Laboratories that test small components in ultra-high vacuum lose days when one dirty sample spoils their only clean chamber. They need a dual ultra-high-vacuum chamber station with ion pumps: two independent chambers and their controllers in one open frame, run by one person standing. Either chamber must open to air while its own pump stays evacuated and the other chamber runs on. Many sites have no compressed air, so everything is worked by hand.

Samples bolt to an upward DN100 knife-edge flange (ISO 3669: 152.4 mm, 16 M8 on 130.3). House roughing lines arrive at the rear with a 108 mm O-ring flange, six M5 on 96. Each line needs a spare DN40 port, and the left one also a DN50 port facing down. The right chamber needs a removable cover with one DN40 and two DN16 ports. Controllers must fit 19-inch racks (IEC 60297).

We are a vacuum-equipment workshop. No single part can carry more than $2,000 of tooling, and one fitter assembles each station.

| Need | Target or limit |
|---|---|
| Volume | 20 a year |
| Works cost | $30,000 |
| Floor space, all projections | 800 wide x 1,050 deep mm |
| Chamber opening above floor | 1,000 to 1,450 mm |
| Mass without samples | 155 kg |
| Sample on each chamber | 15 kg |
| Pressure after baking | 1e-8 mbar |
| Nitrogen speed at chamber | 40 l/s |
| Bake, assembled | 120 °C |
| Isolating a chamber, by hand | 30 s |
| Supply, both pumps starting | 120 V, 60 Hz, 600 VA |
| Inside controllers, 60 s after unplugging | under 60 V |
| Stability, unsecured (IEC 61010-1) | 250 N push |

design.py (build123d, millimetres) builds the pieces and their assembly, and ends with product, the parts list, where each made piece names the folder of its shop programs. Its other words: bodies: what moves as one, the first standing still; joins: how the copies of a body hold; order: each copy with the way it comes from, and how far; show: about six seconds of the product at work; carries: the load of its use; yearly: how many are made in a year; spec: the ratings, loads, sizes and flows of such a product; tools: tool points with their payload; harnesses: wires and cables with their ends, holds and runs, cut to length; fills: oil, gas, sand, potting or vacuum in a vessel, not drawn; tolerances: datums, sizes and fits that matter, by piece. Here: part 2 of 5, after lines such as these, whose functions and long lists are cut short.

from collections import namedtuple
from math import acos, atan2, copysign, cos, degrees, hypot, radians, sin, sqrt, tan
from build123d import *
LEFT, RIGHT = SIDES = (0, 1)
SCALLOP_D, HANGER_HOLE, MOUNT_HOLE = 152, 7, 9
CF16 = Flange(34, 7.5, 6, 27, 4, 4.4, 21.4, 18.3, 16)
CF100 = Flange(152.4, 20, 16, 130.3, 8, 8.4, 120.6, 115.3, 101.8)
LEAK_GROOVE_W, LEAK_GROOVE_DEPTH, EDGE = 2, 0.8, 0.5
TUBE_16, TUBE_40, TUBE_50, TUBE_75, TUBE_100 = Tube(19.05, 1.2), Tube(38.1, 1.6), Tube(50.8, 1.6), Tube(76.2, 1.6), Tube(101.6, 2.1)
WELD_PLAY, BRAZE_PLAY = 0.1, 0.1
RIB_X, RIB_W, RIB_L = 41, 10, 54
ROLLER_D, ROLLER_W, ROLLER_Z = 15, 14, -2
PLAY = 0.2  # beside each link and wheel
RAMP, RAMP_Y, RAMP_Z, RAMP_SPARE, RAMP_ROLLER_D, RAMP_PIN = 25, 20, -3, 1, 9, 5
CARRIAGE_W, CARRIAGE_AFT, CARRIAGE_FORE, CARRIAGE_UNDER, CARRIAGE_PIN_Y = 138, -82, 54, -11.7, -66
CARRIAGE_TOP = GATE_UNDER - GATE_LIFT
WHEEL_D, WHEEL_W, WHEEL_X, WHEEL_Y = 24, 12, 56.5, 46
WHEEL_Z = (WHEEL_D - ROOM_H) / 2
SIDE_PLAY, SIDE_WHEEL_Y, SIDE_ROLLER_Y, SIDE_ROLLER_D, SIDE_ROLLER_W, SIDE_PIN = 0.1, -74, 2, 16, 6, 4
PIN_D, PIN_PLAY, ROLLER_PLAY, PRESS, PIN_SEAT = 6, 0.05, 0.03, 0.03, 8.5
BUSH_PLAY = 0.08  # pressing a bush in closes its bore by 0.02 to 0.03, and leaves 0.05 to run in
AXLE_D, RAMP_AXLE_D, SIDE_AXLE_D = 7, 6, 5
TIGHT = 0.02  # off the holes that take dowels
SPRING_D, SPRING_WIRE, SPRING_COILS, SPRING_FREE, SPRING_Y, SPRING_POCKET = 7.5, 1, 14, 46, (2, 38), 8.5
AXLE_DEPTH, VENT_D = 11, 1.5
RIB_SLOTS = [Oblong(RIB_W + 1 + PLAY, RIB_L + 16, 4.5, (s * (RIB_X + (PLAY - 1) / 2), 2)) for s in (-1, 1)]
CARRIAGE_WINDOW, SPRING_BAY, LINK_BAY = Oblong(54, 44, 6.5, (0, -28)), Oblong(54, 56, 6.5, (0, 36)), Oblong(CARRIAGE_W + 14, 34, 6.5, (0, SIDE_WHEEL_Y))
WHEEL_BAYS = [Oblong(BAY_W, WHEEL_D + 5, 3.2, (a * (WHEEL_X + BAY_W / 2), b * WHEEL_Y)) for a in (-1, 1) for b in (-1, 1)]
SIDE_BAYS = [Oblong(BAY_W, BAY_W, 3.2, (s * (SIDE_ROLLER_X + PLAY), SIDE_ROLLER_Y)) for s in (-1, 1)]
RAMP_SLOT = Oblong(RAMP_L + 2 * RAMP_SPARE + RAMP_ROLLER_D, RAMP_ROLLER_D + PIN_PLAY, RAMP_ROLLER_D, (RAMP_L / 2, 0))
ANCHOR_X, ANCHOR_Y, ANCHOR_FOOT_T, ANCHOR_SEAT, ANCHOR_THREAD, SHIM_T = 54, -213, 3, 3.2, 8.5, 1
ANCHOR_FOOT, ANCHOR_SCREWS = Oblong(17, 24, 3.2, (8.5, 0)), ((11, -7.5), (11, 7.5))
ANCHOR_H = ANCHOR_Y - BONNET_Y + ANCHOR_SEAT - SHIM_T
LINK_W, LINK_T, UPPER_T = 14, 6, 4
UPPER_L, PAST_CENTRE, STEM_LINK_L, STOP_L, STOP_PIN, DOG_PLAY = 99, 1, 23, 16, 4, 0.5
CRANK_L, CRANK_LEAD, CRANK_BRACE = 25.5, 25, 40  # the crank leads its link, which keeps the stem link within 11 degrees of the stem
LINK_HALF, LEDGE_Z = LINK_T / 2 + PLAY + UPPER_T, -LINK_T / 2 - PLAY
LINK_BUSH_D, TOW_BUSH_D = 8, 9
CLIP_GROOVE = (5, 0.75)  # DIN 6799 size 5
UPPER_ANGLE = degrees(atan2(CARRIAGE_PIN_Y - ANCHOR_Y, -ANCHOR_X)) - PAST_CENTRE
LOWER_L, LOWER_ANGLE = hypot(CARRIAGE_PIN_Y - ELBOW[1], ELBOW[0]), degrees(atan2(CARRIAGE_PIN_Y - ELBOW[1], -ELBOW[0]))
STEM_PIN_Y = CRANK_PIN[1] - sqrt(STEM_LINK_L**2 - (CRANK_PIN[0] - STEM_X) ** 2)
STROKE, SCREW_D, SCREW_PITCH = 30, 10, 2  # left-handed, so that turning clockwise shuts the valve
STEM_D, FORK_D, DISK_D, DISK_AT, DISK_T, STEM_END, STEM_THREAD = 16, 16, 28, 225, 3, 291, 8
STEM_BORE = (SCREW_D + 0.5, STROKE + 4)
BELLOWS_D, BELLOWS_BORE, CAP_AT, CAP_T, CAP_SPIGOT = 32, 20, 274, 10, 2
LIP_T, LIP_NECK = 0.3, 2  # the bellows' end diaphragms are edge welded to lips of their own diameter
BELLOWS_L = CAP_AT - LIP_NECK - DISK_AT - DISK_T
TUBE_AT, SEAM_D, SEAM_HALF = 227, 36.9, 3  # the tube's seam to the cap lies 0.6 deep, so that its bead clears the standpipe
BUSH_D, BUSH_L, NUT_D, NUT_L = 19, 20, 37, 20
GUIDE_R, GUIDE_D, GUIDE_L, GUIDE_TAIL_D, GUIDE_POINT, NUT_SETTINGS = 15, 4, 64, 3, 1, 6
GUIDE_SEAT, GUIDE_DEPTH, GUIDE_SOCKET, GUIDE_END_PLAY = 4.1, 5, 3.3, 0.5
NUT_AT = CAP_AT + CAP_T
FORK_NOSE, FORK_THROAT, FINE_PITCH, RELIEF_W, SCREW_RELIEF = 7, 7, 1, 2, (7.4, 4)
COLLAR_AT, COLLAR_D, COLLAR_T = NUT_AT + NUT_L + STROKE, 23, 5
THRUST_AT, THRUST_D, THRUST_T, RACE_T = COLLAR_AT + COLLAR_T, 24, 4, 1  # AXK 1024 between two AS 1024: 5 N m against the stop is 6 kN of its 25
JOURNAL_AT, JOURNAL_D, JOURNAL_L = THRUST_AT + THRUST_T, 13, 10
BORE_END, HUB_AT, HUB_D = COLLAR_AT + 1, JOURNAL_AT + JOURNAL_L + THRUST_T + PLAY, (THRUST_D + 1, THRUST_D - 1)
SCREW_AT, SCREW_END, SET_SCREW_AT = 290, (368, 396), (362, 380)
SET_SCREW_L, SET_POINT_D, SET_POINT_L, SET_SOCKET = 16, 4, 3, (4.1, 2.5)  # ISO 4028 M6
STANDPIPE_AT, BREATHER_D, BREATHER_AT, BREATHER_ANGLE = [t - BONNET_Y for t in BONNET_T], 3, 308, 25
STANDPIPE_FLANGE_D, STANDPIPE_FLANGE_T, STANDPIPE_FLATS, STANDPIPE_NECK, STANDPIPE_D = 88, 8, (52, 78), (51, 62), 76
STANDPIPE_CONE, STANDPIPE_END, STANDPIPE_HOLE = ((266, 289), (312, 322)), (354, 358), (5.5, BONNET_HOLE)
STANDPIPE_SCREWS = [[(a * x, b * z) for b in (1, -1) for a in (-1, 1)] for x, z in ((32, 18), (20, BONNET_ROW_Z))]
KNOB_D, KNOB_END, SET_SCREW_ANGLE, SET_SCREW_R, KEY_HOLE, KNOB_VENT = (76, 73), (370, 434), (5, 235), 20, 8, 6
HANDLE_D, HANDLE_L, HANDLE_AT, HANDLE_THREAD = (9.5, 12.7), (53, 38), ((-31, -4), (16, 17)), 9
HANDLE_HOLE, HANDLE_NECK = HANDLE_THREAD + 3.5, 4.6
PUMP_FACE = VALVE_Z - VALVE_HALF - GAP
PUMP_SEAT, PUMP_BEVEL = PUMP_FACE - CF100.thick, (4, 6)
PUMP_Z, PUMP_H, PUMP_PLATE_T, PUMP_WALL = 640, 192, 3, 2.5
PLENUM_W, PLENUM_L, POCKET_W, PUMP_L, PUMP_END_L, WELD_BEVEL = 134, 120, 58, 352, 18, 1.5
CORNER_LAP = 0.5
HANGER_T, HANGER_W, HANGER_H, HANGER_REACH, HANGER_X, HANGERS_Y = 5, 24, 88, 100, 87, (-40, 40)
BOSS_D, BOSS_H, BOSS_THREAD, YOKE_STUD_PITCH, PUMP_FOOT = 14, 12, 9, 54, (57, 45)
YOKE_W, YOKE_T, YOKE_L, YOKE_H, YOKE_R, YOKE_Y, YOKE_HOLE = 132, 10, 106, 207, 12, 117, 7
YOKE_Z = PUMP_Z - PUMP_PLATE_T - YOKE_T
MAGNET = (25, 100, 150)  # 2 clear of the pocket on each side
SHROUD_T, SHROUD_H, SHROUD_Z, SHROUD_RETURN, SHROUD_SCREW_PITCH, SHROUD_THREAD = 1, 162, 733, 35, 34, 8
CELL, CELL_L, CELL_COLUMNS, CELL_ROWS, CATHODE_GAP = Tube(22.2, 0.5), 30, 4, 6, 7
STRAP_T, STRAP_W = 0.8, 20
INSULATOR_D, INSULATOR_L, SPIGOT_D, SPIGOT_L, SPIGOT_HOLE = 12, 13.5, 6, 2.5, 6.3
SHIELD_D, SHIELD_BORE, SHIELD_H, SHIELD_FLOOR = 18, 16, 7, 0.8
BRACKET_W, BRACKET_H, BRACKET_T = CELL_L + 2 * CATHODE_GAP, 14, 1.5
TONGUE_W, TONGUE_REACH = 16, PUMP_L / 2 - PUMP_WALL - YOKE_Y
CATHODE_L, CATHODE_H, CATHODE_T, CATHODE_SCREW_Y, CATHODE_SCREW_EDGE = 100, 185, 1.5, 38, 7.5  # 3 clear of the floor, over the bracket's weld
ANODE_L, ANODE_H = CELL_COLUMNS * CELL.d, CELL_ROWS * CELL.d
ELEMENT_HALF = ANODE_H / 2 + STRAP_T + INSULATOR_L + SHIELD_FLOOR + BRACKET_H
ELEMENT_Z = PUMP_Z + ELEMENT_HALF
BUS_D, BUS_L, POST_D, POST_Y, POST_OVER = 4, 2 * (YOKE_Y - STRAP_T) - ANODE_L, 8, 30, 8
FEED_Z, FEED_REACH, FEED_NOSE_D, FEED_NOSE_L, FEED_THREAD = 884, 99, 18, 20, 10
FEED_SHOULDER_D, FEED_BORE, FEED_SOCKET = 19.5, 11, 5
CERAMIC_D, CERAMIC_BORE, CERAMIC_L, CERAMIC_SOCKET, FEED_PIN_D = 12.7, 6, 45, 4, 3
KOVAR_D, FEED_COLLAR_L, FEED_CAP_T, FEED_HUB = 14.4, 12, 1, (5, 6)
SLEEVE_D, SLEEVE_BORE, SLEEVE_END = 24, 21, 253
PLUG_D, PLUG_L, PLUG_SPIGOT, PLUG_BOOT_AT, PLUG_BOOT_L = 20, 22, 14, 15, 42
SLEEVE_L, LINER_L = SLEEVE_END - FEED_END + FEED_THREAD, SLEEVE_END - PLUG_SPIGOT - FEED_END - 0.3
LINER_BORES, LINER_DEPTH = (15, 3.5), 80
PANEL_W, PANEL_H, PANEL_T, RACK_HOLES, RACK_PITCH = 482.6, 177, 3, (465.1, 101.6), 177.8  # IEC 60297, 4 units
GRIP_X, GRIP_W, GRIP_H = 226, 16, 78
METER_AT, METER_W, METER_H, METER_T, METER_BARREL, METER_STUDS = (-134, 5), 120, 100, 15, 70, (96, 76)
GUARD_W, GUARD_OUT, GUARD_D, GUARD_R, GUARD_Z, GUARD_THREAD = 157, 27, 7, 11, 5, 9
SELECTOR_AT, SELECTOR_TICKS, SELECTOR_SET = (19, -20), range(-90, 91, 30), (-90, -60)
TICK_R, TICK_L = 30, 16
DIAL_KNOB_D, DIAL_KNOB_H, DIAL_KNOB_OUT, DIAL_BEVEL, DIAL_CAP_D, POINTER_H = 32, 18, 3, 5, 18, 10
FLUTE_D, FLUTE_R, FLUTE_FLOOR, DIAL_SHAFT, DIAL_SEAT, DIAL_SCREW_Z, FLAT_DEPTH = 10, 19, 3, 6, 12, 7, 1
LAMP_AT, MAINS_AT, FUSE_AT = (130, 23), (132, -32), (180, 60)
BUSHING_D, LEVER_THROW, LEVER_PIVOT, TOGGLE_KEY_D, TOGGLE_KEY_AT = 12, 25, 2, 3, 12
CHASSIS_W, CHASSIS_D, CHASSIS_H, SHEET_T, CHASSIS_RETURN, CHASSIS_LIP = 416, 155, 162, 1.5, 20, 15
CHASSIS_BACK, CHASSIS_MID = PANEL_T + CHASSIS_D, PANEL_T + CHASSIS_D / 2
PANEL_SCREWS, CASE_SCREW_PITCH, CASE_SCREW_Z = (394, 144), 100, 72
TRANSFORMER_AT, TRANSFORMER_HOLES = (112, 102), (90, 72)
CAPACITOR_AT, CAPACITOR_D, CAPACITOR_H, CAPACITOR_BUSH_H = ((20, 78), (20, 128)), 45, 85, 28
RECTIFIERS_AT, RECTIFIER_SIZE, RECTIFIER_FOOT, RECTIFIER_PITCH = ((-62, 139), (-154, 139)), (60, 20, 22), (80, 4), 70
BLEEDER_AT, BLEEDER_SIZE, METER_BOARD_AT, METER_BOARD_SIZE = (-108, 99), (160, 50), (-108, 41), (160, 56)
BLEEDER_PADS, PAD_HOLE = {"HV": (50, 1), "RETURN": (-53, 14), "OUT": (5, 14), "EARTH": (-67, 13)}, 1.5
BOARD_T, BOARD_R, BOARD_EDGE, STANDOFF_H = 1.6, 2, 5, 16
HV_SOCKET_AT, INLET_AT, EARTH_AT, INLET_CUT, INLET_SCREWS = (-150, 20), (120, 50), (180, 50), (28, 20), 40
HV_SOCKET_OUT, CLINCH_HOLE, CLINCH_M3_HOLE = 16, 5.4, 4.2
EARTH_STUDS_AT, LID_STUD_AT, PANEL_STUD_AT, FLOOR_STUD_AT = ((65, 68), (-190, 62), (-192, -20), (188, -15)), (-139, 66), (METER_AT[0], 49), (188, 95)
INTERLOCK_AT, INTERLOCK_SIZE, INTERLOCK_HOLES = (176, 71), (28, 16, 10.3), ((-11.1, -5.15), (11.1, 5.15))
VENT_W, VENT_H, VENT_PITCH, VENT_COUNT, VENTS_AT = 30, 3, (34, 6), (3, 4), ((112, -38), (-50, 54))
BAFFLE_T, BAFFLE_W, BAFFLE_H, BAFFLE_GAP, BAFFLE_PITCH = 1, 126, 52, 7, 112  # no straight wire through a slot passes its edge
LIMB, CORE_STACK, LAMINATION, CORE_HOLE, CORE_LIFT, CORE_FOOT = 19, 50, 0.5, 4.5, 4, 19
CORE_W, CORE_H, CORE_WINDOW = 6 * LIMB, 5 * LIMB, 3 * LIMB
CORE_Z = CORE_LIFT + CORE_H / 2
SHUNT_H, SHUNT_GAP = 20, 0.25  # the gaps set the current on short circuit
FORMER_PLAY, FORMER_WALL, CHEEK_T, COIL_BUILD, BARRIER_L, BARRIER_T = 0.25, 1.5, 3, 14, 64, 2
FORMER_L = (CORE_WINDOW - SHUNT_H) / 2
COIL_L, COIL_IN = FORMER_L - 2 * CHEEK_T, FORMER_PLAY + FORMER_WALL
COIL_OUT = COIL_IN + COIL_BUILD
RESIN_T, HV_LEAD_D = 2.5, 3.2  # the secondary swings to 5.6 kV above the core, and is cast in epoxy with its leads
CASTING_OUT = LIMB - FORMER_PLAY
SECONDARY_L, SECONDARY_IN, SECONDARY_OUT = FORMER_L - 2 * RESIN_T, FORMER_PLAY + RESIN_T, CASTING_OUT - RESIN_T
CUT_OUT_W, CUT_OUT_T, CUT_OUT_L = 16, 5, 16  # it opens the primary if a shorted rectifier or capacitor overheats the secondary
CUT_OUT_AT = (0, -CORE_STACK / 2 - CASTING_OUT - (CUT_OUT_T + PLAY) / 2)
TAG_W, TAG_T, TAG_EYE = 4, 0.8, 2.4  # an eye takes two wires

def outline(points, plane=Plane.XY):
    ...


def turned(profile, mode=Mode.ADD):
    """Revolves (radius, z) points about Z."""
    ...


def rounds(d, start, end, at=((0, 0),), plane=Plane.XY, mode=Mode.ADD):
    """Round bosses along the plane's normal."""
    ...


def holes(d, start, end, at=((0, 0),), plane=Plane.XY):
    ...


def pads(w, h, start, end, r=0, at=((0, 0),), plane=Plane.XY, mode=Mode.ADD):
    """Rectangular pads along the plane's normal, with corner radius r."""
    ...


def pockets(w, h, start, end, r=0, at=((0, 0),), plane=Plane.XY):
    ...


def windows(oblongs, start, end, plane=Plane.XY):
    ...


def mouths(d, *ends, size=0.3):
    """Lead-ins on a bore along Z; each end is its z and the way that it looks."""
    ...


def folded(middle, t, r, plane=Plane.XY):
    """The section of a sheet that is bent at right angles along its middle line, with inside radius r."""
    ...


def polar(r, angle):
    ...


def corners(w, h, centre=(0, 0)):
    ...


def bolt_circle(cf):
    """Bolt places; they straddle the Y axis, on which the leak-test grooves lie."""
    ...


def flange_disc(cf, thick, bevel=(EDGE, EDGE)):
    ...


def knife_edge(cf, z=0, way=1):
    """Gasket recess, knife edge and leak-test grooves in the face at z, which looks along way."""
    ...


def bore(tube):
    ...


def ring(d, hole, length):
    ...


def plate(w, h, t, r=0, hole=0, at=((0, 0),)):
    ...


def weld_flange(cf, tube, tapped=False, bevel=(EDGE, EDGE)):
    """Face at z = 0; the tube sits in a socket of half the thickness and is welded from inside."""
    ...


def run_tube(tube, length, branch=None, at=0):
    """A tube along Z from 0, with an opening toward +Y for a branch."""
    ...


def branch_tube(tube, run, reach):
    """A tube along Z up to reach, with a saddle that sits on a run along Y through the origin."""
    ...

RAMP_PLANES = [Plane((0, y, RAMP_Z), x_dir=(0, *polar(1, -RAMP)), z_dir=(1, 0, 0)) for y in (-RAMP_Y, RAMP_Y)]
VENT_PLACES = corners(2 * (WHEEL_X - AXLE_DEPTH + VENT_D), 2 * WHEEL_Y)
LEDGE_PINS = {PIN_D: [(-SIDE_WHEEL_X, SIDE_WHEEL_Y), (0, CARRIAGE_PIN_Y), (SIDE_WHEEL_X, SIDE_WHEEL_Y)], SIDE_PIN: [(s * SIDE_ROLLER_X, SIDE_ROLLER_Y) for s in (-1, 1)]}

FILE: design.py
def make_carriage():
    """Four wheels run on the case's floor. Two more, beside the tow pin, take the link's side thrust to the walls, and two small rollers keep it straight."""
    with BuildPart() as part:
        pads(CARRIAGE_W, CARRIAGE_FORE - CARRIAGE_AFT, CARRIAGE_UNDER, CARRIAGE_TOP, 3, [(0, (CARRIAGE_FORE + CARRIAGE_AFT) / 2)])
        windows([*RIB_SLOTS, *WHEEL_BAYS, CARRIAGE_WINDOW, SPRING_BAY], CARRIAGE_UNDER, CARRIAGE_TOP)
        windows([LINK_BAY, *SIDE_BAYS], LEDGE_Z, CARRIAGE_TOP)
        for d, places in LEDGE_PINS.items():
            holes(d, CARRIAGE_UNDER, LEDGE_Z, places)
        holes(SPRING_POCKET, -CARRIAGE_FORE, -SPRING_Y[0], [(0, ROLLER_Z)], Plane.XZ)
        for s in (-1, 1):
            for ramp in RAMP_PLANES:
                windows([RAMP_SLOT], s * RIB_X, s * CARRIAGE_W / 2, ramp)
            holes(PIN_D, s * (WHEEL_X - AXLE_DEPTH), s * WHEEL_X, [(y, WHEEL_Z) for y in (-WHEEL_Y, WHEEL_Y)], Plane.YZ)
        holes(VENT_D, WHEEL_Z, CARRIAGE_TOP, VENT_PLACES)  # they vent the axles' blind holes
    return part.part


def link(length, width, bores):
    """From its first eye along X; each bore is a diameter and a distance."""
    with BuildPart() as part:
        pads(length + width, width, 0, LINK_T, width / 2, [(length / 2, 0)])
        for d, x in bores:
            holes(d, 0, LINK_T, [(x, 0)])
    return part.part


def make_stem_link():
    return link(STEM_LINK_L, LINK_W - 2, [(LINK_BUSH_D, 0), (LINK_BUSH_D, STEM_LINK_L)])


def make_lower_link():
    return link(LOWER_L, LINK_W, [(LINK_BUSH_D, 0), (STOP_PIN - TIGHT, STOP_L), (TOW_BUSH_D, LOWER_L)])


def make_upper_link():
    """Its dog meets the lower link's pin just past dead centre. The drive nut is set from there, so that it stops the stem first."""
    dog, crank = STOP_L * sin(radians(LOWER_ANGLE - UPPER_ANGLE)) + STOP_PIN / 2 + DOG_PLAY, polar(CRANK_L, CRANK_LEAD)
    with BuildPart() as part:
        pads(UPPER_L + LINK_W, LINK_W, 0, UPPER_T, LINK_W / 2, [(UPPER_L / 2, 0)])
        with BuildSketch() as arms:
            for x in (0, CRANK_BRACE):
                SlotCenterPoint(((x + crank[0]) / 2, crank[1] / 2), crank, LINK_W)
        extrude(arms.sketch, UPPER_T)
        extrude(outline([(UPPER_L, dog), (UPPER_L + STOP_L + 3, dog), (UPPER_L + STOP_L + 3, LINK_W / 2), (UPPER_L, LINK_W / 2)]), UPPER_T)
        holes(PIN_D, 0, UPPER_T, [(0, 0), crank, (UPPER_L, 0)])
    return part.part


def anchor_web():
    """The anchor from the side: its foot on y = 0, and flanks that run tangent to its eye."""
    shoulders = [(ANCHOR_FOOT.w, ANCHOR_FOOT_T), (0, ANCHOR_FOOT_T)]
    tangents = [polar(LINK_W / 2, degrees(atan2(y - ANCHOR_H, x) + way * acos(LINK_W / 2 / hypot(x, y - ANCHOR_H)))) for way, (x, y) in zip((1, -1), shoulders)]
    with BuildSketch(mode=Mode.PRIVATE) as sketch:
        Polygon((0, 0), (ANCHOR_FOOT.w, 0), shoulders[0], *[(x, ANCHOR_H + y) for x, y in tangents], shoulders[1], align=None)
        with Locations((0, ANCHOR_H)):
            Circle(LINK_W / 2)
    return sketch.sketch


def make_anchor():
    """Its foot is screwed into a pocket of the bonnet, over the shim."""
    with BuildPart() as part:
        pads(ANCHOR_FOOT.w, ANCHOR_FOOT.h, 0, ANCHOR_FOOT_T, ANCHOR_FOOT.r, [ANCHOR_FOOT.at])
        extrude(Plane.XZ * anchor_web(), LINK_T / 2, both=True)
        holes(LINK_BUSH_D, -LINK_T, LINK_T, [(0, ANCHOR_H)], Plane.XZ)
        holes(4.5, 0, ANCHOR_FOOT_T, ANCHOR_SCREWS)
    return part.part


def make_anchor_shim():
    """Its thickness, 0.4 to 1.8, is chosen in assembly so that the gate just meets the seat at dead centre; 0.1 more lifts the gate by 0.05."""
    with BuildPart() as part:
        pads(ANCHOR_FOOT.w - 1, ANCHOR_FOOT.h - 1, 0, SHIM_T, ANCHOR_FOOT.r, [ANCHOR_FOOT.at])
        holes(4.5, 0, SHIM_T, ANCHOR_SCREWS)
    return part.part


def make_link_pin():
    """Head on z = 0, groove for a DIN 6799 clip."""
    r, grip, neck = (PIN_D - BUSH_PLAY) / 2, 2 * LINK_HALF, CLIP_GROOVE[0] / 2
    land, tip = grip + CLIP_GROOVE[1], grip + 2.4
    with BuildPart() as part:
        turned([(0, 1.5), (4.5, 1.5), (4.5, 0), (r, 0), (r, -grip), (neck, -grip), (neck, -land), (r, -land), (r, 0.4 - tip), (r - 0.4, -tip), (0, -tip)])
    return part.part


def shoulder_pin(d, journal, width, play=ROLLER_PLAY):
    """Shoulder on z = 0; the end below it is pressed into a hole of d, and a wheel of that width runs under the head."""
    seat, run, head, top = (d + PRESS) / 2, (journal - play) / 2, journal / 2 + 1, width + 2 * PLAY
    with BuildPart() as part:
        turned([(0, top + 1.5), (head - EDGE, top + 1.5), (head, top + 1), (head, top), (run, top), (run, 0), (seat, 0), (seat, EDGE - PIN_SEAT), (seat - EDGE, -PIN_SEAT), (0, -PIN_SEAT)])
    return part.part


def make_axle_pin():
    return shoulder_pin(PIN_D, AXLE_D, WHEEL_W)


def make_ramp_pin():
    return shoulder_pin(RAMP_PIN, RAMP_AXLE_D, ROLLER_W)


def make_side_pin():
    return shoulder_pin(SIDE_PIN, SIDE_AXLE_D, SIDE_ROLLER_W)


def make_tow_pin():
    return shoulder_pin(PIN_D, AXLE_D, LINK_T, BUSH_PLAY)


def chamfered_ring(d, hole, width):
    with BuildPart() as part:
        rounds(d, 0, width)
        chamfer(part.edges().filter_by(GeomType.CIRCLE), EDGE)
        holes(hole, 0, width)
    return part.part


def make_carriage_wheel():
    return chamfered_ring(WHEEL_D, AXLE_D, WHEEL_W)


def make_ramp_roller():
    return chamfered_ring(RAMP_ROLLER_D, RAMP_AXLE_D, ROLLER_W)


def make_nose_roller():
    return chamfered_ring(ROLLER_D, RAMP_AXLE_D, ROLLER_W)


def make_side_roller():
    return chamfered_ring(SIDE_ROLLER_D, SIDE_AXLE_D, SIDE_ROLLER_W)


def make_link_bush():
    return chamfered_ring(LINK_BUSH_D + PRESS, PIN_D, LINK_T)


def make_tow_bush():
    return chamfered_ring(TOW_BUSH_D + PRESS, AXLE_D, LINK_T)


def make_return_spring():
    return ring(SPRING_D, SPRING_D - 2 * SPRING_WIRE, SPRING_Y[1] - SPRING_Y[0])  # the room that its coils take


def make_stem():
    """Along Z from its fork's pin; the drive screw runs into its hollow end."""
    r, disk, end = (STEM_D - BUSH_PLAY) / 2, DISK_AT + STEM_PIN_Y, STEM_END + STEM_PIN_Y
    with BuildPart() as part:
        turned([(0, -FORK_NOSE), (FORK_D / 2 - 1, -FORK_NOSE), (FORK_D / 2, 1 - FORK_NOSE), (FORK_D / 2, disk), (DISK_D / 2, disk), (DISK_D / 2, disk + DISK_T), (r, disk + DISK_T), (r, end - EDGE), (r - EDGE, end), (0, end)])
        rounds(BELLOWS_D, disk + DISK_T - LIP_T, disk + DISK_T)
        holes(STEM_BORE[0], end - STEM_BORE[1], end)
        pockets(FORK_D, LINK_T + 2 * PLAY, -FORK_NOSE, FORK_THROAT)
        pockets(FORK_D, 2, -FORK_NOSE, FORK_THROAT, at=[(0, s * (LINK_HALF + 1)) for s in (-1, 1)])
        holes(PIN_D, -FORK_D, FORK_D, plane=Plane.XZ)
    return part.part


def make_bellows():
    return ring(BELLOWS_D, BELLOWS_BORE, BELLOWS_L)  # the room that its folds take


def make_bonnet_tube():
    length = CAP_AT + CAP_SPIGOT - TUBE_AT
    with BuildPart() as part:
        rounds(TUBE_40.d, 0, length - SEAM_HALF)
        rounds(SEAM_D, 0, length)
        holes(bore(TUBE_40), 0, length)
    return part.part


def make_bellows_cap():
    with BuildPart() as part:
        rounds(bore(TUBE_40) - WELD_PLAY, 0, CAP_SPIGOT)
        rounds(SEAM_D, CAP_SPIGOT, CAP_T)
        rounds(TUBE_40.d, CAP_SPIGOT + SEAM_HALF, CAP_T)
        rounds(DISK_D, -LIP_NECK, 0)
        rounds(BELLOWS_D, -LIP_NECK, LIP_T - LIP_NECK)
        holes(BUSH_D, -LIP_NECK, CAP_T)
        mouths(BUSH_D, (CAP_T, 1))
        holes(GUIDE_SEAT, CAP_T - GUIDE_DEPTH, CAP_T, [(0, GUIDE_R)])  # blind, as the bellows is welded beneath it
    return part.part


# ---------------------------------------------------------------- gate valves: actuators
def make_stem_bush():
    with BuildPart() as part:
        rounds(BUSH_D + PRESS, 0, BUSH_L)
        holes(STEM_D, 0, BUSH_L)
        chamfer(part.edges().filter_by(GeomType.CIRCLE), EDGE)
    return part.part


def make_guide_rod():
    """Keeps the nut from turning. It is slipped through the nut into the bellows' cap; the standpipe takes its tail, and shuts it in by the shoulder."""
    with BuildPart() as part:
        rounds(GUIDE_D, 0, GUIDE_DEPTH + BORE_END - NUT_AT - GUIDE_END_PLAY)
        rounds(GUIDE_TAIL_D, 0, GUIDE_L)
        chamfer(part.edges().sort_by(Axis.Z)[0], EDGE)
        chamfer(part.edges().sort_by(Axis.Z)[-1], GUIDE_POINT)
    return part.part


GUIDE_PLACES = [polar(GUIDE_R, 90 + k * 360 / NUT_SETTINGS) for k in range(NUT_SETTINGS)]


def make_drive_nut():
    """Both stops of the valve. Each further hole for the guide rod sets the stem by a sixth of its thread's pitch."""
    with BuildPart() as part:
        rounds(NUT_D, 0, NUT_L)
        chamfer(part.edges().filter_by(GeomType.CIRCLE), EDGE)
        holes(SCREW_D, 0, NUT_L)
        holes(STEM_D, 0, STEM_THREAD)
        holes(STEM_D + 0.3, STEM_THREAD - RELIEF_W, STEM_THREAD)
        holes(GUIDE_D + PLAY, 0, NUT_L, GUIDE_PLACES)
    return part.part


def make_screw_bush():
    """Greased; it stays clear of the thrust bearing at each end."""
    return chamfered_ring(JOURNAL_D + PRESS, SCREW_D, JOURNAL_L - 2 * PLAY)


def make_thrust_race():
    return ring(THRUST_D, SCREW_D + PLAY, RACE_T)


def make_thrust_bearing():  # the turning washer with the needles and their cage
    return ring(THRUST_D - PLAY, SCREW_D, THRUST_T - RACE_T)


def drive_screw(side):
    """Thread, relief, collar, and the journal with a socket for the knob's set screw."""
    collar, socket, end = [at - SCREW_AT for at in (COLLAR_AT, SET_SCREW_AT[side], SCREW_END[side])]
    r, neck, tail = SCREW_D / 2, SCREW_RELIEF[0] / 2, (SCREW_D - PIN_PLAY) / 2
    with BuildPart() as part:
        turned([(0, 0), (r - 1, 0), (r, 1), (r, collar - SCREW_RELIEF[1]), (neck, collar - SCREW_RELIEF[1]), (neck, collar), (COLLAR_D / 2, collar), (COLLAR_D / 2, collar + COLLAR_T),
                (tail, collar + COLLAR_T), (tail, end - EDGE), (tail - EDGE, end), (0, end)])
        holes(SET_SOCKET[0], r - SET_SOCKET[1], r, [(0, socket)], Plane.YZ)
    return part.part


def make_left_drive_screw():
    return drive_screw(LEFT)


def make_right_drive_screw():
    return drive_screw(RIGHT)


def standpipe(side):
    """Stands on the bonnet plate at z = 0, centred by the bonnet tube; its end wall holds the screw's bearings and the guide rod."""
    at, neck, r = STANDPIPE_AT[side], STANDPIPE_NECK[side] / 2, STANDPIPE_D / 2
    cone, end, bevel = [z - at for z in STANDPIPE_CONE[side]], STANDPIPE_END[side] - at, (EDGE, 3)[side]
    with BuildPart() as part:
        rounds(STANDPIPE_FLANGE_D, 0, STANDPIPE_FLANGE_T)
        pads(STANDPIPE_FLANGE_D, STANDPIPE_FLATS[side], 0, STANDPIPE_FLANGE_T, mode=Mode.INTERSECT)
        holes(STANDPIPE_HOLE[side], 0, STANDPIPE_FLANGE_T, STANDPIPE_SCREWS[side])
        turned([(0, 0), (neck, 0), (neck, cone[0]), (r, cone[1]), (r, end - bevel), (r - bevel, end), (0, end)])
        fillet(part.edges().filter_by(GeomType.CIRCLE).filter_by_position(Axis.Z, cone[1] - 0.1, cone[1] + 0.1), (12, 3)[side])
        holes(TUBE_40.d + PLAY, 0, BORE_END - at)
        holes(THRUST_D + PLAY, 0, JOURNAL_AT - at)
        holes(THRUST_D + PLAY, JOURNAL_AT + JOURNAL_L - at, end)
        holes(JOURNAL_D, 0, end)
        holes(GUIDE_SOCKET, 0, end, [(0, GUIDE_R)])
        mouths(TUBE_40.d + PLAY, (0, -1), size=1)
        if side == RIGHT:
            holes(BREATHER_D, 0, neck, plane=Plane((0, 0, BREATHER_AT - at), z_dir=(*polar(1, BREATHER_ANGLE), 0)))
    return part.part


def make_left_standpipe():
    return standpipe(LEFT)


def make_right_standpipe():
    return standpipe(RIGHT)


def valve_knob(side):
    """Its seat at z = 0 lies on the outer thrust bearing."""
    back, end, r = STANDPIPE_END[side] + 1 - HUB_AT, KNOB_END[side] - HUB_AT, KNOB_D[side] / 2
    with BuildPart() as part:
        turned([(0, 0), (HUB_D[side] / 2, 0), (HUB_D[side] / 2, back), (r - EDGE, back), (r, back + EDGE), (r, end - 1), (r - 1, end), (0, end)])
        holes(SCREW_D, 0, SCREW_END[side] + 2 - HUB_AT)
        mouths(SCREW_D, (0, -1))
        holes(KNOB_VENT, 0, end)
        if side == LEFT:
            mouths(SCREW_D, (end, 1), size=2)
        holes(6, end - HANDLE_HOLE, end, [HANDLE_AT[side]])
        radial = Plane((0, 0, SET_SCREW_AT[side] - HUB_AT), z_dir=(*polar(1, SET_SCREW_ANGLE[side]), 0))
        holes(6, 0, r, plane=radial)
        holes(KEY_HOLE, SET_SCREW_R, r, plane=radial)
    return part.part


def make_left_knob():
    return valve_knob(LEFT)


def make_right_knob():
    return valve_knob(RIGHT)


def crank_handle(side):
    with BuildPart() as part:
        rounds(HANDLE_D[side], 0, HANDLE_L[side])
        fillet(part.edges().sort_by(Axis.Z)[-1], (4, 1.5)[side])
        turned([(0, 0), (HANDLE_NECK / 2, 0), (HANDLE_NECK / 2, -RELIEF_W), (3, -RELIEF_W), (3, 0.6 - HANDLE_THREAD), (2.4, -HANDLE_THREAD), (0, -HANDLE_THREAD)])
    return part.part


def make_left_handle():
    return crank_handle(LEFT)


def make_right_handle():
    return crank_handle(RIGHT)


# ---------------------------------------------------------------- ion pumps
def make_pump_shell():
    """One side of the envelope: two pocket walls and the plenum between them."""
    x0, x1, y0, y1 = (POCKET_W - PUMP_WALL) / 2, (PLENUM_W - PUMP_WALL) / 2, (PLENUM_L - PUMP_WALL) / 2, PUMP_L / 2 - PUMP_END_L
    with BuildPart() as part:
        extrude(folded([(x0, -y1), (x0, -y0), (x1, -y0), (x1, y0), (x0, y0), (x0, y1)], PUMP_WALL, PUMP_WALL), PUMP_H)
    return part.part


def make_pump_end():
    """Its seams lie under the magnets, so they are bevelled and dressed flush."""
    x, y = (POCKET_W - PUMP_WALL) / 2, PUMP_END_L - PUMP_WALL / 2
    with BuildPart() as part:
        extrude(folded([(x, 0), (x, y), (-x, y), (-x, 0)], PUMP_WALL, PUMP_WALL), PUMP_H)
        chamfer(part.edges().filter_by(Axis.Z).group_by(Axis.Y)[0].sort_by(Axis.X)[::3], WELD_BEVEL)
    return part.part


def pump_plate(neck):
    """It only just laps the walls' edges: the open corner is welded right through from outside, over argon, and leaves no crevice within."""
    inset = PUMP_WALL - CORNER_LAP
    with BuildPart() as part:
        for w, length in ((PLENUM_W, PLENUM_L), (POCKET_W, PUMP_L)):
            pads(w - 2 * inset, length - 2 * inset, 0, PUMP_PLATE_T, 2 * PUMP_WALL - inset)
        fillet(part.edges().filter_by(Axis.Z).sort_by_distance((0, 0, 0))[:4], PUMP_WALL + inset)
        if neck:
            holes(TUBE_100.d + WELD_PLAY, 0, PUMP_PLATE_T)
    return part.part


def make_pump_floor():
    return pump_plate(False)


def make_pump_roof():
    return pump_plate(True)


def make_pump_neck():
    return run_tube(TUBE_100, PUMP_FACE - CF100.thick / 2 - PUMP_Z - PUMP_H, TUBE_16, FEED_Z - PUMP_Z - PUMP_H)


def make_pump_flange():
    return weld_flange(CF100, TUBE_100, bevel=PUMP_BEVEL)


def make_feedthrough_tube():
    return branch_tube(TUBE_16, TUBE_100, FEED_REACH - CF16.thick / 2)


def make_pump_boss():
    with BuildPart() as part:
        rounds(BOSS_D, 0, BOSS_H)
        holes(6, 0, BOSS_THREAD)
    return part.part


def make_pump_hanger():
    """Two are welded to the plenum's inner wall, with room for a ratchet between them; the top at z = 0 is bolted under the support bar."""
    x, z = (PLENUM_W + HANGER_T) / 2, -HANGER_T / 2
    with BuildPart() as part:
        extrude(folded([(x, -HANGER_H), (x, z), (HANGER_REACH, z)], HANGER_T, HANGER_T, Plane.XZ), HANGER_W / 2, both=True)
        holes(HANGER_HOLE, -HANGER_T, 0, [(HANGER_X, 0)])
    return part.part


SHROUD_SCREWS = corners(YOKE_W - YOKE_T, SHROUD_SCREW_PITCH, (0, SHROUD_Z - YOKE_Z))


def make_yoke():
    x = (YOKE_W - YOKE_T) / 2
    with BuildPart() as part:
        extrude(folded([(-x, YOKE_H), (-x, YOKE_T / 2), (x, YOKE_T / 2), (x, YOKE_H)], YOKE_T, YOKE_R, Plane.XZ), YOKE_L / 2, both=True)
        holes(YOKE_HOLE, 0, YOKE_T, [(0, s * YOKE_STUD_PITCH / 2) for s in (-1, 1)])
        holes(3, -YOKE_L / 2, SHROUD_THREAD - YOKE_L / 2, SHROUD_SCREWS, Plane.XZ)
    return part.part


def make_magnet():
    with BuildPart() as part:
        Box(*MAGNET)
    return part.part


def make_magnet_cover():
    """The yoke's outer corner is the origin; the short leg lies on the yoke's edge."""
    x, y = 1.5 * SHROUD_T, SHROUD_T / 2
    with BuildPart() as part:
        extrude(folded([(x, -YOKE_L), (x, y), (2 * SHROUD_T - SHROUD_RETURN, y)], SHROUD_T, SHROUD_T), SHROUD_H / 2, both=True)
        holes(3.4, -SHROUD_T, 0, [(-YOKE_T / 2, s * SHROUD_SCREW_PITCH / 2) for s in (-1, 1)], Plane.XZ)
    return part.part


INSULATOR_PLACES = [(0, -CELL.d), (0, CELL.d)]  # the spigots reach into the cusps between the cells


def make_anode_cell():
    return run_tube(CELL, CELL_L)


def make_anode_strap():
    y, z = (ANODE_L + STRAP_T) / 2, (ANODE_H + STRAP_T) / 2
    with BuildPart() as part:
        extrude(folded([(y - 6, z), (-y, z), (-y, -z), (y - 6, -z)], STRAP_T, STRAP_T, Plane.YZ), STRAP_W / 2, both=True)
        holes(SPIGOT_HOLE, -ANODE_H, ANODE_H, INSULATOR_PLACES)
    return part.part


def make_insulator():
    with BuildPart() as part:
        rounds(INSULATOR_D, 0, INSULATOR_L)
        chamfer(part.edges().filter_by(GeomType.CIRCLE), EDGE)
        rounds(SPIGOT_D, -SPIGOT_L, INSULATOR_L + SPIGOT_L)
        chamfer([part.edges().sort_by(Axis.Z)[k] for k in (0, -1)], EDGE)
    return part.part


def make_sputter_shield():
    with BuildPart() as part:
        rounds(SHIELD_D, 0, SHIELD_H)
        holes(SHIELD_BORE, SHIELD_FLOOR, SHIELD_H)
        holes(SPIGOT_HOLE, 0, SHIELD_H)
    return part.part


def make_element_bracket():
    """Its tongue reaches the pocket's end wall, well clear of the titanium."""
    x, z = (BRACKET_W - BRACKET_T) / 2, BRACKET_H - BRACKET_T / 2
    with BuildPart() as part:
        extrude(folded([(x, 0), (x, z), (-x, z), (-x, 0)], BRACKET_T, BRACKET_T, Plane.XZ), CATHODE_L / 2, both=True)
        pads(TONGUE_W, TONGUE_REACH, BRACKET_H - BRACKET_T, BRACKET_H, at=[(0, TONGUE_REACH / 2)])
        holes(SPIGOT_HOLE, 0, BRACKET_H, INSULATOR_PLACES)
        holes(3.4, -BRACKET_W, BRACKET_W, [(s * CATHODE_SCREW_Y, CATHODE_SCREW_EDGE) for s in (-1, 1)], Plane.YZ)
    return part.part


def make_cathode():
    return plate(CATHODE_H, CATHODE_L, CATHODE_T, 2, 3.4, corners(2 * (ELEMENT_HALF - CATHODE_SCREW_EDGE), 2 * CATHODE_SCREW_Y))


def make_anode_bus():
    with BuildPart() as part:
        rounds(BUS_D, -BUS_L / 2, BUS_L / 2)
    return part.part


def make_anode_post():
    """The bus passes through it at z = 0; a set screw from above clamps the feedthrough's pin."""
    rise = FEED_Z - ELEMENT_Z
    with BuildPart() as part:
        rounds(POST_D, -POST_OVER, rise + POST_OVER)
        holes(BUS_D + 0.1, -POST_D, POST_D, plane=Plane.XZ)
        holes(FEED_PIN_D + 0.1, -POST_D, POST_D, [(0, rise)], Plane.XZ)
        holes(4, rise, rise + POST_OVER)
    return part.part


def make_feedthrough_body():
    """CF16 face at z = 0; the guard sleeve screws onto its M18 x 1 nose, up to the shoulder."""
    end = -CF16.thick - FEED_NOSE_L
    with BuildPart() as part:
        flange_disc(CF16, CF16.thick)
        rounds(FEED_SHOULDER_D, end + FEED_THREAD, -CF16.thick)
        rounds(FEED_NOSE_D - 1.5 * FINE_PITCH, end, end + FEED_THREAD)
        rounds(FEED_NOSE_D, end, end + FEED_THREAD - RELIEF_W)
        chamfer(part.edges().sort_by(Axis.Z)[0], 0.7)
        knife_edge(CF16)
        holes(FEED_BORE, end, 0)
        holes(KOVAR_D + BRAZE_PLAY, end, end + FEED_SOCKET)
        holes(CF16.clear, -CF16.thick, 0, bolt_circle(CF16))
    return part.part


def make_feedthrough_collar():
    """Its thin wall takes up the difference in growth between the steel body and the ceramic."""
    with BuildPart() as part:
        rounds(KOVAR_D, 0, FEED_COLLAR_L)
        holes(FEED_BORE, 0, FEED_COLLAR_L)
        holes(CERAMIC_D + BRAZE_PLAY, FEED_COLLAR_L - CERAMIC_SOCKET, FEED_COLLAR_L)
    return part.part


def make_feedthrough_ceramic():
    return ring(CERAMIC_D, CERAMIC_BORE, CERAMIC_L)


def make_feedthrough_cap():
    """A cup over the ceramic's end at z = 0, with a hub along the pin."""
    with BuildPart() as part:
        rounds(KOVAR_D, -CERAMIC_SOCKET, FEED_CAP_T)
        rounds(FEED_HUB[0], 0, FEED_HUB[1])
        holes(CERAMIC_D + BRAZE_PLAY, -CERAMIC_SOCKET, 0)
        holes(FEED_PIN_D + BRAZE_PLAY, 0, FEED_HUB[1])
    return part.part


def make_feedthrough_pin():
    with BuildPart() as part:
        rounds(FEED_PIN_D, 0, SLEEVE_END - 3 - POST_Y + POST_D)
        chamfer(part.edges().sort_by(Axis.Z)[-1], EDGE)
    return part.part

def make_hv_sleeve():
    """The earthed guard round the feedthrough; it screws onto the body's nose at z = 0."""
    with BuildPart() as part:
        rounds(SLEEVE_D, 0, SLEEVE_L)
        chamfer(part.edges().filter_by(GeomType.CIRCLE), EDGE)
        holes(FEED_NOSE_D, 0, FEED_THREAD)
        holes(SLEEVE_BORE, FEED_THREAD, SLEEVE_L)
        mouths(SLEEVE_BORE, (SLEEVE_L, 1))
        holes(3.4, 0, SLEEVE_D, [(0, SLEEVE_L - PLUG_SPIGOT / 2)], Plane.XZ)
    return part.part


def make_hv_liner():
    with BuildPart() as part:
        rounds(SLEEVE_BORE - 0.4, 0, LINER_L)
        chamfer(part.edges().filter_by(GeomType.CIRCLE), EDGE)
        holes(LINER_BORES[0], 0, LINER_DEPTH)
        holes(LINER_BORES[1], 0, LINER_L)
    return part.part


def make_hv_plug():
    """Right-angled; the cable leaves through the boot."""
    with BuildPart() as part:
        rounds(PLUG_D, 0, PLUG_L)
        chamfer(part.edges().sort_by(Axis.Z)[-1], 1)
        rounds(SLEEVE_BORE - 0.1, -PLUG_SPIGOT, 0)
        rounds(12, -PLUG_D / 2 - 3, 0, [(0, PLUG_BOOT_AT)], Plane.XZ)
        holes(FEED_PIN_D, -PLUG_SPIGOT, -1)
        holes(3, 4, SLEEVE_D, [(0, -PLUG_SPIGOT / 2)], Plane.XZ)
    return part.part


def make_hv_boot():
    with BuildPart() as part:
        turned([(6, PLUG_D / 2), (7, PLUG_D / 2), (7, 26), (4.5, PLUG_BOOT_L), (0, PLUG_BOOT_L), (0, PLUG_D / 2 + 3), (6, PLUG_D / 2 + 3)])
    return part.part


# ---------------------------------------------------------------- controllers
GUARD_FEET = [(METER_AT[0] + s * GUARD_W / 2, GUARD_Z) for s in (-1, 1)]
FLUTES = [polar(FLUTE_R, 90 + 45 * k) for k in (1, 2, 3, 5, 6, 7)]
RECTIFIER_FEET = [(x + s * RECTIFIER_PITCH / 2, y) for x, y in RECTIFIERS_AT for s in (-1, 1)]
BAFFLE_SCREWS = [(s * BAFFLE_PITCH / 2, 0) for s in (-1, 1)]
BLEEDER_HOLES, METER_BOARD_HOLES = [corners(w - 2 * BOARD_EDGE, h - 2 * BOARD_EDGE) for w, h in (BLEEDER_SIZE, METER_BOARD_SIZE)]
METER_BOARD_HOLES += [(0, y) for _, y in METER_BOARD_HOLES[:2]]
STANDOFF_PLACES = [(at[0] + x, at[1] + y) for at, places in ((BLEEDER_AT, BLEEDER_HOLES), (METER_BOARD_AT, METER_BOARD_HOLES)) for x, y in places]


def make_front_panel():
    """Face at z = 0."""
    with BuildPart() as part:
        pads(PANEL_W, PANEL_H, -PANEL_T, 0, 1.5)
        pockets(9, 6.5, -PANEL_T, 0, 3.25, corners(*RACK_HOLES))
        pockets(GRIP_W, GRIP_H, -PANEL_T, 0, GRIP_W / 2, [(s * GRIP_X, 0) for s in (-1, 1)])
        holes(METER_BARREL + 1, -PANEL_T, 0, [METER_AT])
        holes(4.5, -PANEL_T, 0, corners(*METER_STUDS, METER_AT) + corners(*PANEL_SCREWS) + GUARD_FEET)
        holes(BUSHING_D + 0.3, -PANEL_T, 0, [SELECTOR_AT, MAINS_AT, LAMP_AT, FUSE_AT])
        holes(TOGGLE_KEY_D + 0.5, -PANEL_T, 0, [(MAINS_AT[0], MAINS_AT[1] + TOGGLE_KEY_AT)])
        holes(4, -PANEL_T, 0, [PANEL_STUD_AT])  # behind the meter
        with BuildSketch():
            with Locations(*[Pos(*SELECTOR_AT) * Rot(0, 0, -a) * Pos(0, TICK_R) for a in SELECTOR_TICKS]):
                Rectangle(0.5, TICK_L)
        extrude(amount=-0.2, mode=Mode.SUBTRACT)
    return part.part


def make_chassis_wrap():
    """Sides and rear; the returns at the front take the panel's screws."""
    x, y = (CHASSIS_W - SHEET_T) / 2, (CHASSIS_D - SHEET_T) / 2
    inner, rear = CHASSIS_W / 2 - CHASSIS_RETURN, -CHASSIS_D / 2
    with BuildPart() as part:
        extrude(folded([(inner, -y), (x, -y), (x, y), (-x, y), (-x, -y), (-inner, -y)], SHEET_T, SHEET_T), CHASSIS_H / 2, both=True)
        holes(CLINCH_HOLE, 0, CHASSIS_D, corners(*PANEL_SCREWS), Plane.XZ)
        holes(CLINCH_M3_HOLE, -CHASSIS_W, CHASSIS_W, [(s * CASE_SCREW_PITCH / 2, CASE_SCREW_Z) for s in (-1, 1)], Plane.YZ)
        holes(3.4, -CHASSIS_W, CHASSIS_W, [(s * CASE_SCREW_PITCH / 2, -CASE_SCREW_Z) for s in (-1, 1)], Plane.YZ)
        holes(BUSHING_D + 0.3, rear, 0, [HV_SOCKET_AT], Plane.XZ)
        holes(CLINCH_HOLE, rear, 0, [EARTH_AT], Plane.XZ)
        holes(CLINCH_M3_HOLE, rear, 0, [(INLET_AT[0] + s * INLET_SCREWS / 2, INLET_AT[1]) for s in (-1, 1)], Plane.XZ)
        pockets(*INLET_CUT, rear, 0, 2, [INLET_AT], Plane.XZ)
        holes(4, rear, 0, EARTH_STUDS_AT, Plane.XZ)
        holes(3.4, rear, 0, [(INTERLOCK_AT[0] + x, INTERLOCK_AT[1] + z) for x, z in INTERLOCK_HOLES], Plane.XZ)
        slots = [slot.position for slot in GridLocations(*VENT_PITCH, *VENT_COUNT).local_locations]
        pockets(VENT_W, VENT_H, rear, 0, VENT_H / 2, [(x + slot.X, z + slot.Y) for x, z in VENTS_AT for slot in slots], Plane.XZ)
        holes(3.4, rear, 0, [(x + aside, z) for x, z in VENTS_AT for aside, _ in BAFFLE_SCREWS], Plane.XZ)
    return part.part


def make_vent_baffle():
    """A channel behind the slots, with its lips on the wall at z = 0; the air passes above and below it."""
    x, z = (BAFFLE_W + BAFFLE_T) / 2, BAFFLE_GAP + BAFFLE_T / 2
    with BuildPart() as part:
        extrude(folded([(-x, 0), (-x, z), (x, z), (x, 0)], BAFFLE_T, BAFFLE_T, Plane.XZ), BAFFLE_H / 2, both=True)
        holes(CLINCH_M3_HOLE, BAFFLE_GAP, BAFFLE_GAP + BAFFLE_T, BAFFLE_SCREWS)
    return part.part


def make_chassis_floor():
    """A pan with four lips and notched corners, underside at z = 0."""
    x, y, z = (CHASSIS_W - 3 * SHEET_T) / 2, (CHASSIS_D - 3 * SHEET_T - 1) / 2, SHEET_T / 2
    deck = Plane((0, -CHASSIS_MID, 0))
    with BuildPart() as part:
        extrude(folded([(-x, CHASSIS_LIP), (-x, z), (x, z), (x, CHASSIS_LIP)], SHEET_T, SHEET_T, Plane.XZ), y - 10, both=True)
        extrude(folded([(-y, CHASSIS_LIP), (-y, z), (y, z), (y, CHASSIS_LIP)], SHEET_T, SHEET_T, Plane.YZ), x - CHASSIS_RETURN, both=True)
        holes(CLINCH_M3_HOLE, -CHASSIS_W, CHASSIS_W, [(s * CASE_SCREW_PITCH / 2, CHASSIS_H / 2 - CASE_SCREW_Z) for s in (-1, 1)], Plane.YZ)
        holes(4.5, 0, SHEET_T, corners(*TRANSFORMER_HOLES, TRANSFORMER_AT) + RECTIFIER_FEET, deck)
        holes(8.5, 0, SHEET_T, CAPACITOR_AT, deck)
        holes(CLINCH_M3_HOLE, 0, SHEET_T, STANDOFF_PLACES, deck)
        holes(4, 0, SHEET_T, [FLOOR_STUD_AT], deck)
    return part.part


def make_chassis_lid():
    """Underside at z = 0; its lips are screwed to the wrap's sides."""
    x, z = (CHASSIS_W + SHEET_T) / 2, SHEET_T / 2
    with BuildPart() as part:
        extrude(folded([(x, -CHASSIS_LIP - 2), (x, z), (-x, z), (-x, -CHASSIS_LIP - 2)], SHEET_T, SHEET_T, Plane.XZ), CHASSIS_D / 2, both=True)
        holes(3.4, -CHASSIS_W, CHASSIS_W, [(s * CASE_SCREW_PITCH / 2, CASE_SCREW_Z - CHASSIS_H / 2 - SHEET_T) for s in (-1, 1)], Plane.YZ)
        holes(4, 0, SHEET_T, [LID_STUD_AT])
    return part.part


def make_meter_guard():
    with BuildPart() as part:
        with BuildLine(Plane.XZ):
            FilletPolyline((-GUARD_W / 2, 0), (-GUARD_W / 2, GUARD_OUT), (GUARD_W / 2, GUARD_OUT), (GUARD_W / 2, 0), radius=GUARD_R)
        with BuildSketch():
            with Locations((-GUARD_W / 2, 0)):
                Circle(GUARD_D / 2)
        sweep()
        holes(4, 0, GUARD_THREAD, [(s * GUARD_W / 2, 0) for s in (-1, 1)])
    return part.part


def make_selector_knob():
    """Fluted, with a pointer toward +Y."""
    r = DIAL_KNOB_D / 2
    with BuildPart() as part:
        with BuildSketch() as skirt:
            Circle(r)
            Polygon((-5, r - 3), (5, r - 3), (1, r + 6), (-1, r + 6), align=None)
            fillet(skirt.vertices().group_by(Axis.Y)[-2], 3.5)
        extrude(amount=POINTER_H)
        turned([(0, POINTER_H), (r, POINTER_H), (r, DIAL_KNOB_H - DIAL_BEVEL), (r - DIAL_BEVEL, DIAL_KNOB_H), (0, DIAL_KNOB_H)])
        holes(FLUTE_D, FLUTE_FLOOR, DIAL_KNOB_H, FLUTES)
        holes(DIAL_SHAFT, 0, DIAL_SEAT + 1)
        holes(4, 0, r, [(0, DIAL_SCREW_Z)], Plane.XZ)
    return part.part


def make_selector_cap():
    with BuildPart() as part:
        rounds(DIAL_CAP_D, 0, 1.5)
    return part.part


def make_bleeder_board():
    with BuildPart() as part:
        pads(*BLEEDER_SIZE, 0, BOARD_T, BOARD_R)
        holes(3.2, 0, BOARD_T, BLEEDER_HOLES)
        holes(PAD_HOLE, 0, BOARD_T, BLEEDER_PADS.values())
    return part.part


def make_meter_board():
    return plate(*METER_BOARD_SIZE, BOARD_T, BOARD_R, 3.2, METER_BOARD_HOLES)


# Transformer, from the middle of its core; the laminations lie in XZ
CORE_BOLTS = corners(CORE_W - LIMB, CORE_H - LIMB)
CORE_FEET = [(s * TRANSFORMER_HOLES[0] / 2, (TRANSFORMER_HOLES[1] - CORE_STACK) / 2) for s in (-1, 1)]


def core_stack(bottom, top):
    half = CORE_STACK / 2
    with BuildPart() as part:
        pads(CORE_W, top - bottom, -half, half, at=[(0, (top + bottom) / 2)], plane=Plane.XZ)
        pockets(LIMB, CORE_WINDOW, -half, half, at=[(s * 1.5 * LIMB, 0) for s in (-1, 1)], plane=Plane.XZ)
        holes(CORE_HOLE, -half, half, CORE_BOLTS, Plane.XZ)
    return part.part


def make_e_core():
    return core_stack(-CORE_WINDOW / 2, CORE_H / 2)


def make_i_core():
    return core_stack(-CORE_H / 2, -CORE_WINDOW / 2)


def make_core_shunt():
    with BuildPart() as part:
        Box(LIMB - 2 * SHUNT_GAP, CORE_STACK, SHUNT_H)
    return part.part


def make_shunt_shim():
    return plate(CORE_STACK, SHUNT_H, SHUNT_GAP)


def make_core_frame():
    """It lies on the stack at y = 0, round the coils' ends; its foot takes two clinch nuts."""
    y, z = SHEET_T / 2, SHEET_T / 2 - CORE_Z
    with BuildPart() as part:
        extrude(folded([(y, CORE_H / 2), (y, z), (CORE_FOOT, z)], SHEET_T, SHEET_T, Plane.YZ), CORE_W / 2, both=True)
        pockets(4 * LIMB + 2, CORE_WINDOW + 2, -SHEET_T, 0, 2, plane=Plane.XZ)
        holes(CORE_HOLE, -SHEET_T, 0, CORE_BOLTS, Plane.XZ)
        holes(CLINCH_HOLE, -CORE_Z, SHEET_T - CORE_Z, CORE_FEET)
    return part.part


def round_limb(inner, outer, length):
    """A sleeve along Z between two distances from the core's middle limb."""
    with BuildPart() as part:
        for out, mode in ((outer, Mode.ADD), (inner, Mode.SUBTRACT)):
            pads(2 * (LIMB + out), CORE_STACK + 2 * out, 0, length, out + FORMER_PLAY, mode=mode)
    return part.part


def make_coil_former():
    return round_limb(FORMER_PLAY, COIL_IN, FORMER_L)


def make_coil_cheek():
    return round_limb(COIL_IN, LIMB - FORMER_PLAY, CHEEK_T)


def make_primary_coil():
    return round_limb(COIL_IN, COIL_OUT, COIL_L)


def make_secondary_former():
    """It fits the mould's core and stands on its floor, and so holds the winding clear of every face."""
    return round_limb(FORMER_PLAY, SECONDARY_IN, FORMER_L)


def make_secondary_coil():
    return round_limb(SECONDARY_IN, SECONDARY_OUT, SECONDARY_L)


def coil_corner(outer, x, y):
    """The middle of a coil's corner, where its leads leave."""
    out = polar(outer + FORMER_PLAY, 45)[0] - FORMER_PLAY
    return x * (LIMB + out), y * (CORE_STACK / 2 + out)


def make_secondary_casting():
    """Bonded to the former, round the winding and the roots of its two leads; a pocket outside the full skin takes the thermal cut-out."""
    w, t = CUT_OUT_W + PLAY, CUT_OUT_T + PLAY
    with BuildPart() as part:
        add(round_limb(SECONDARY_IN, CASTING_OUT, FORMER_L))
        pads(w + 2 * RESIN_T, t + 2 * RESIN_T, 0, FORMER_L, RESIN_T, [CUT_OUT_AT])
        pockets(w, t, 0, CUT_OUT_L, 1, [CUT_OUT_AT])
        add(Pos(0, 0, RESIN_T) * make_secondary_coil(), mode=Mode.SUBTRACT)
        for s in (-1, 1):
            holes(HV_LEAD_D + PLAY, -1, 2 * RESIN_T, plane=Plane((*coil_corner(SECONDARY_OUT, -1, s), FORMER_L / 2), z_dir=(-1, s, 0)))
    return part.part


def make_coil_barrier():
    return plate(BARRIER_L, COIL_L, BARRIER_T)


# Bought panel parts: the panel's outer face is at z = 0.
def solder_tags(tags):
    pads(TAG_W, TAG_T, tags.root, tags.tip, at=tags.at.values())
    for x, y in tags.at.values():
        holes(TAG_EYE, -y - TAG_T, -y + TAG_T, [(x, tags.tip - copysign(TAG_EYE, tags.tip))], Plane.XZ)
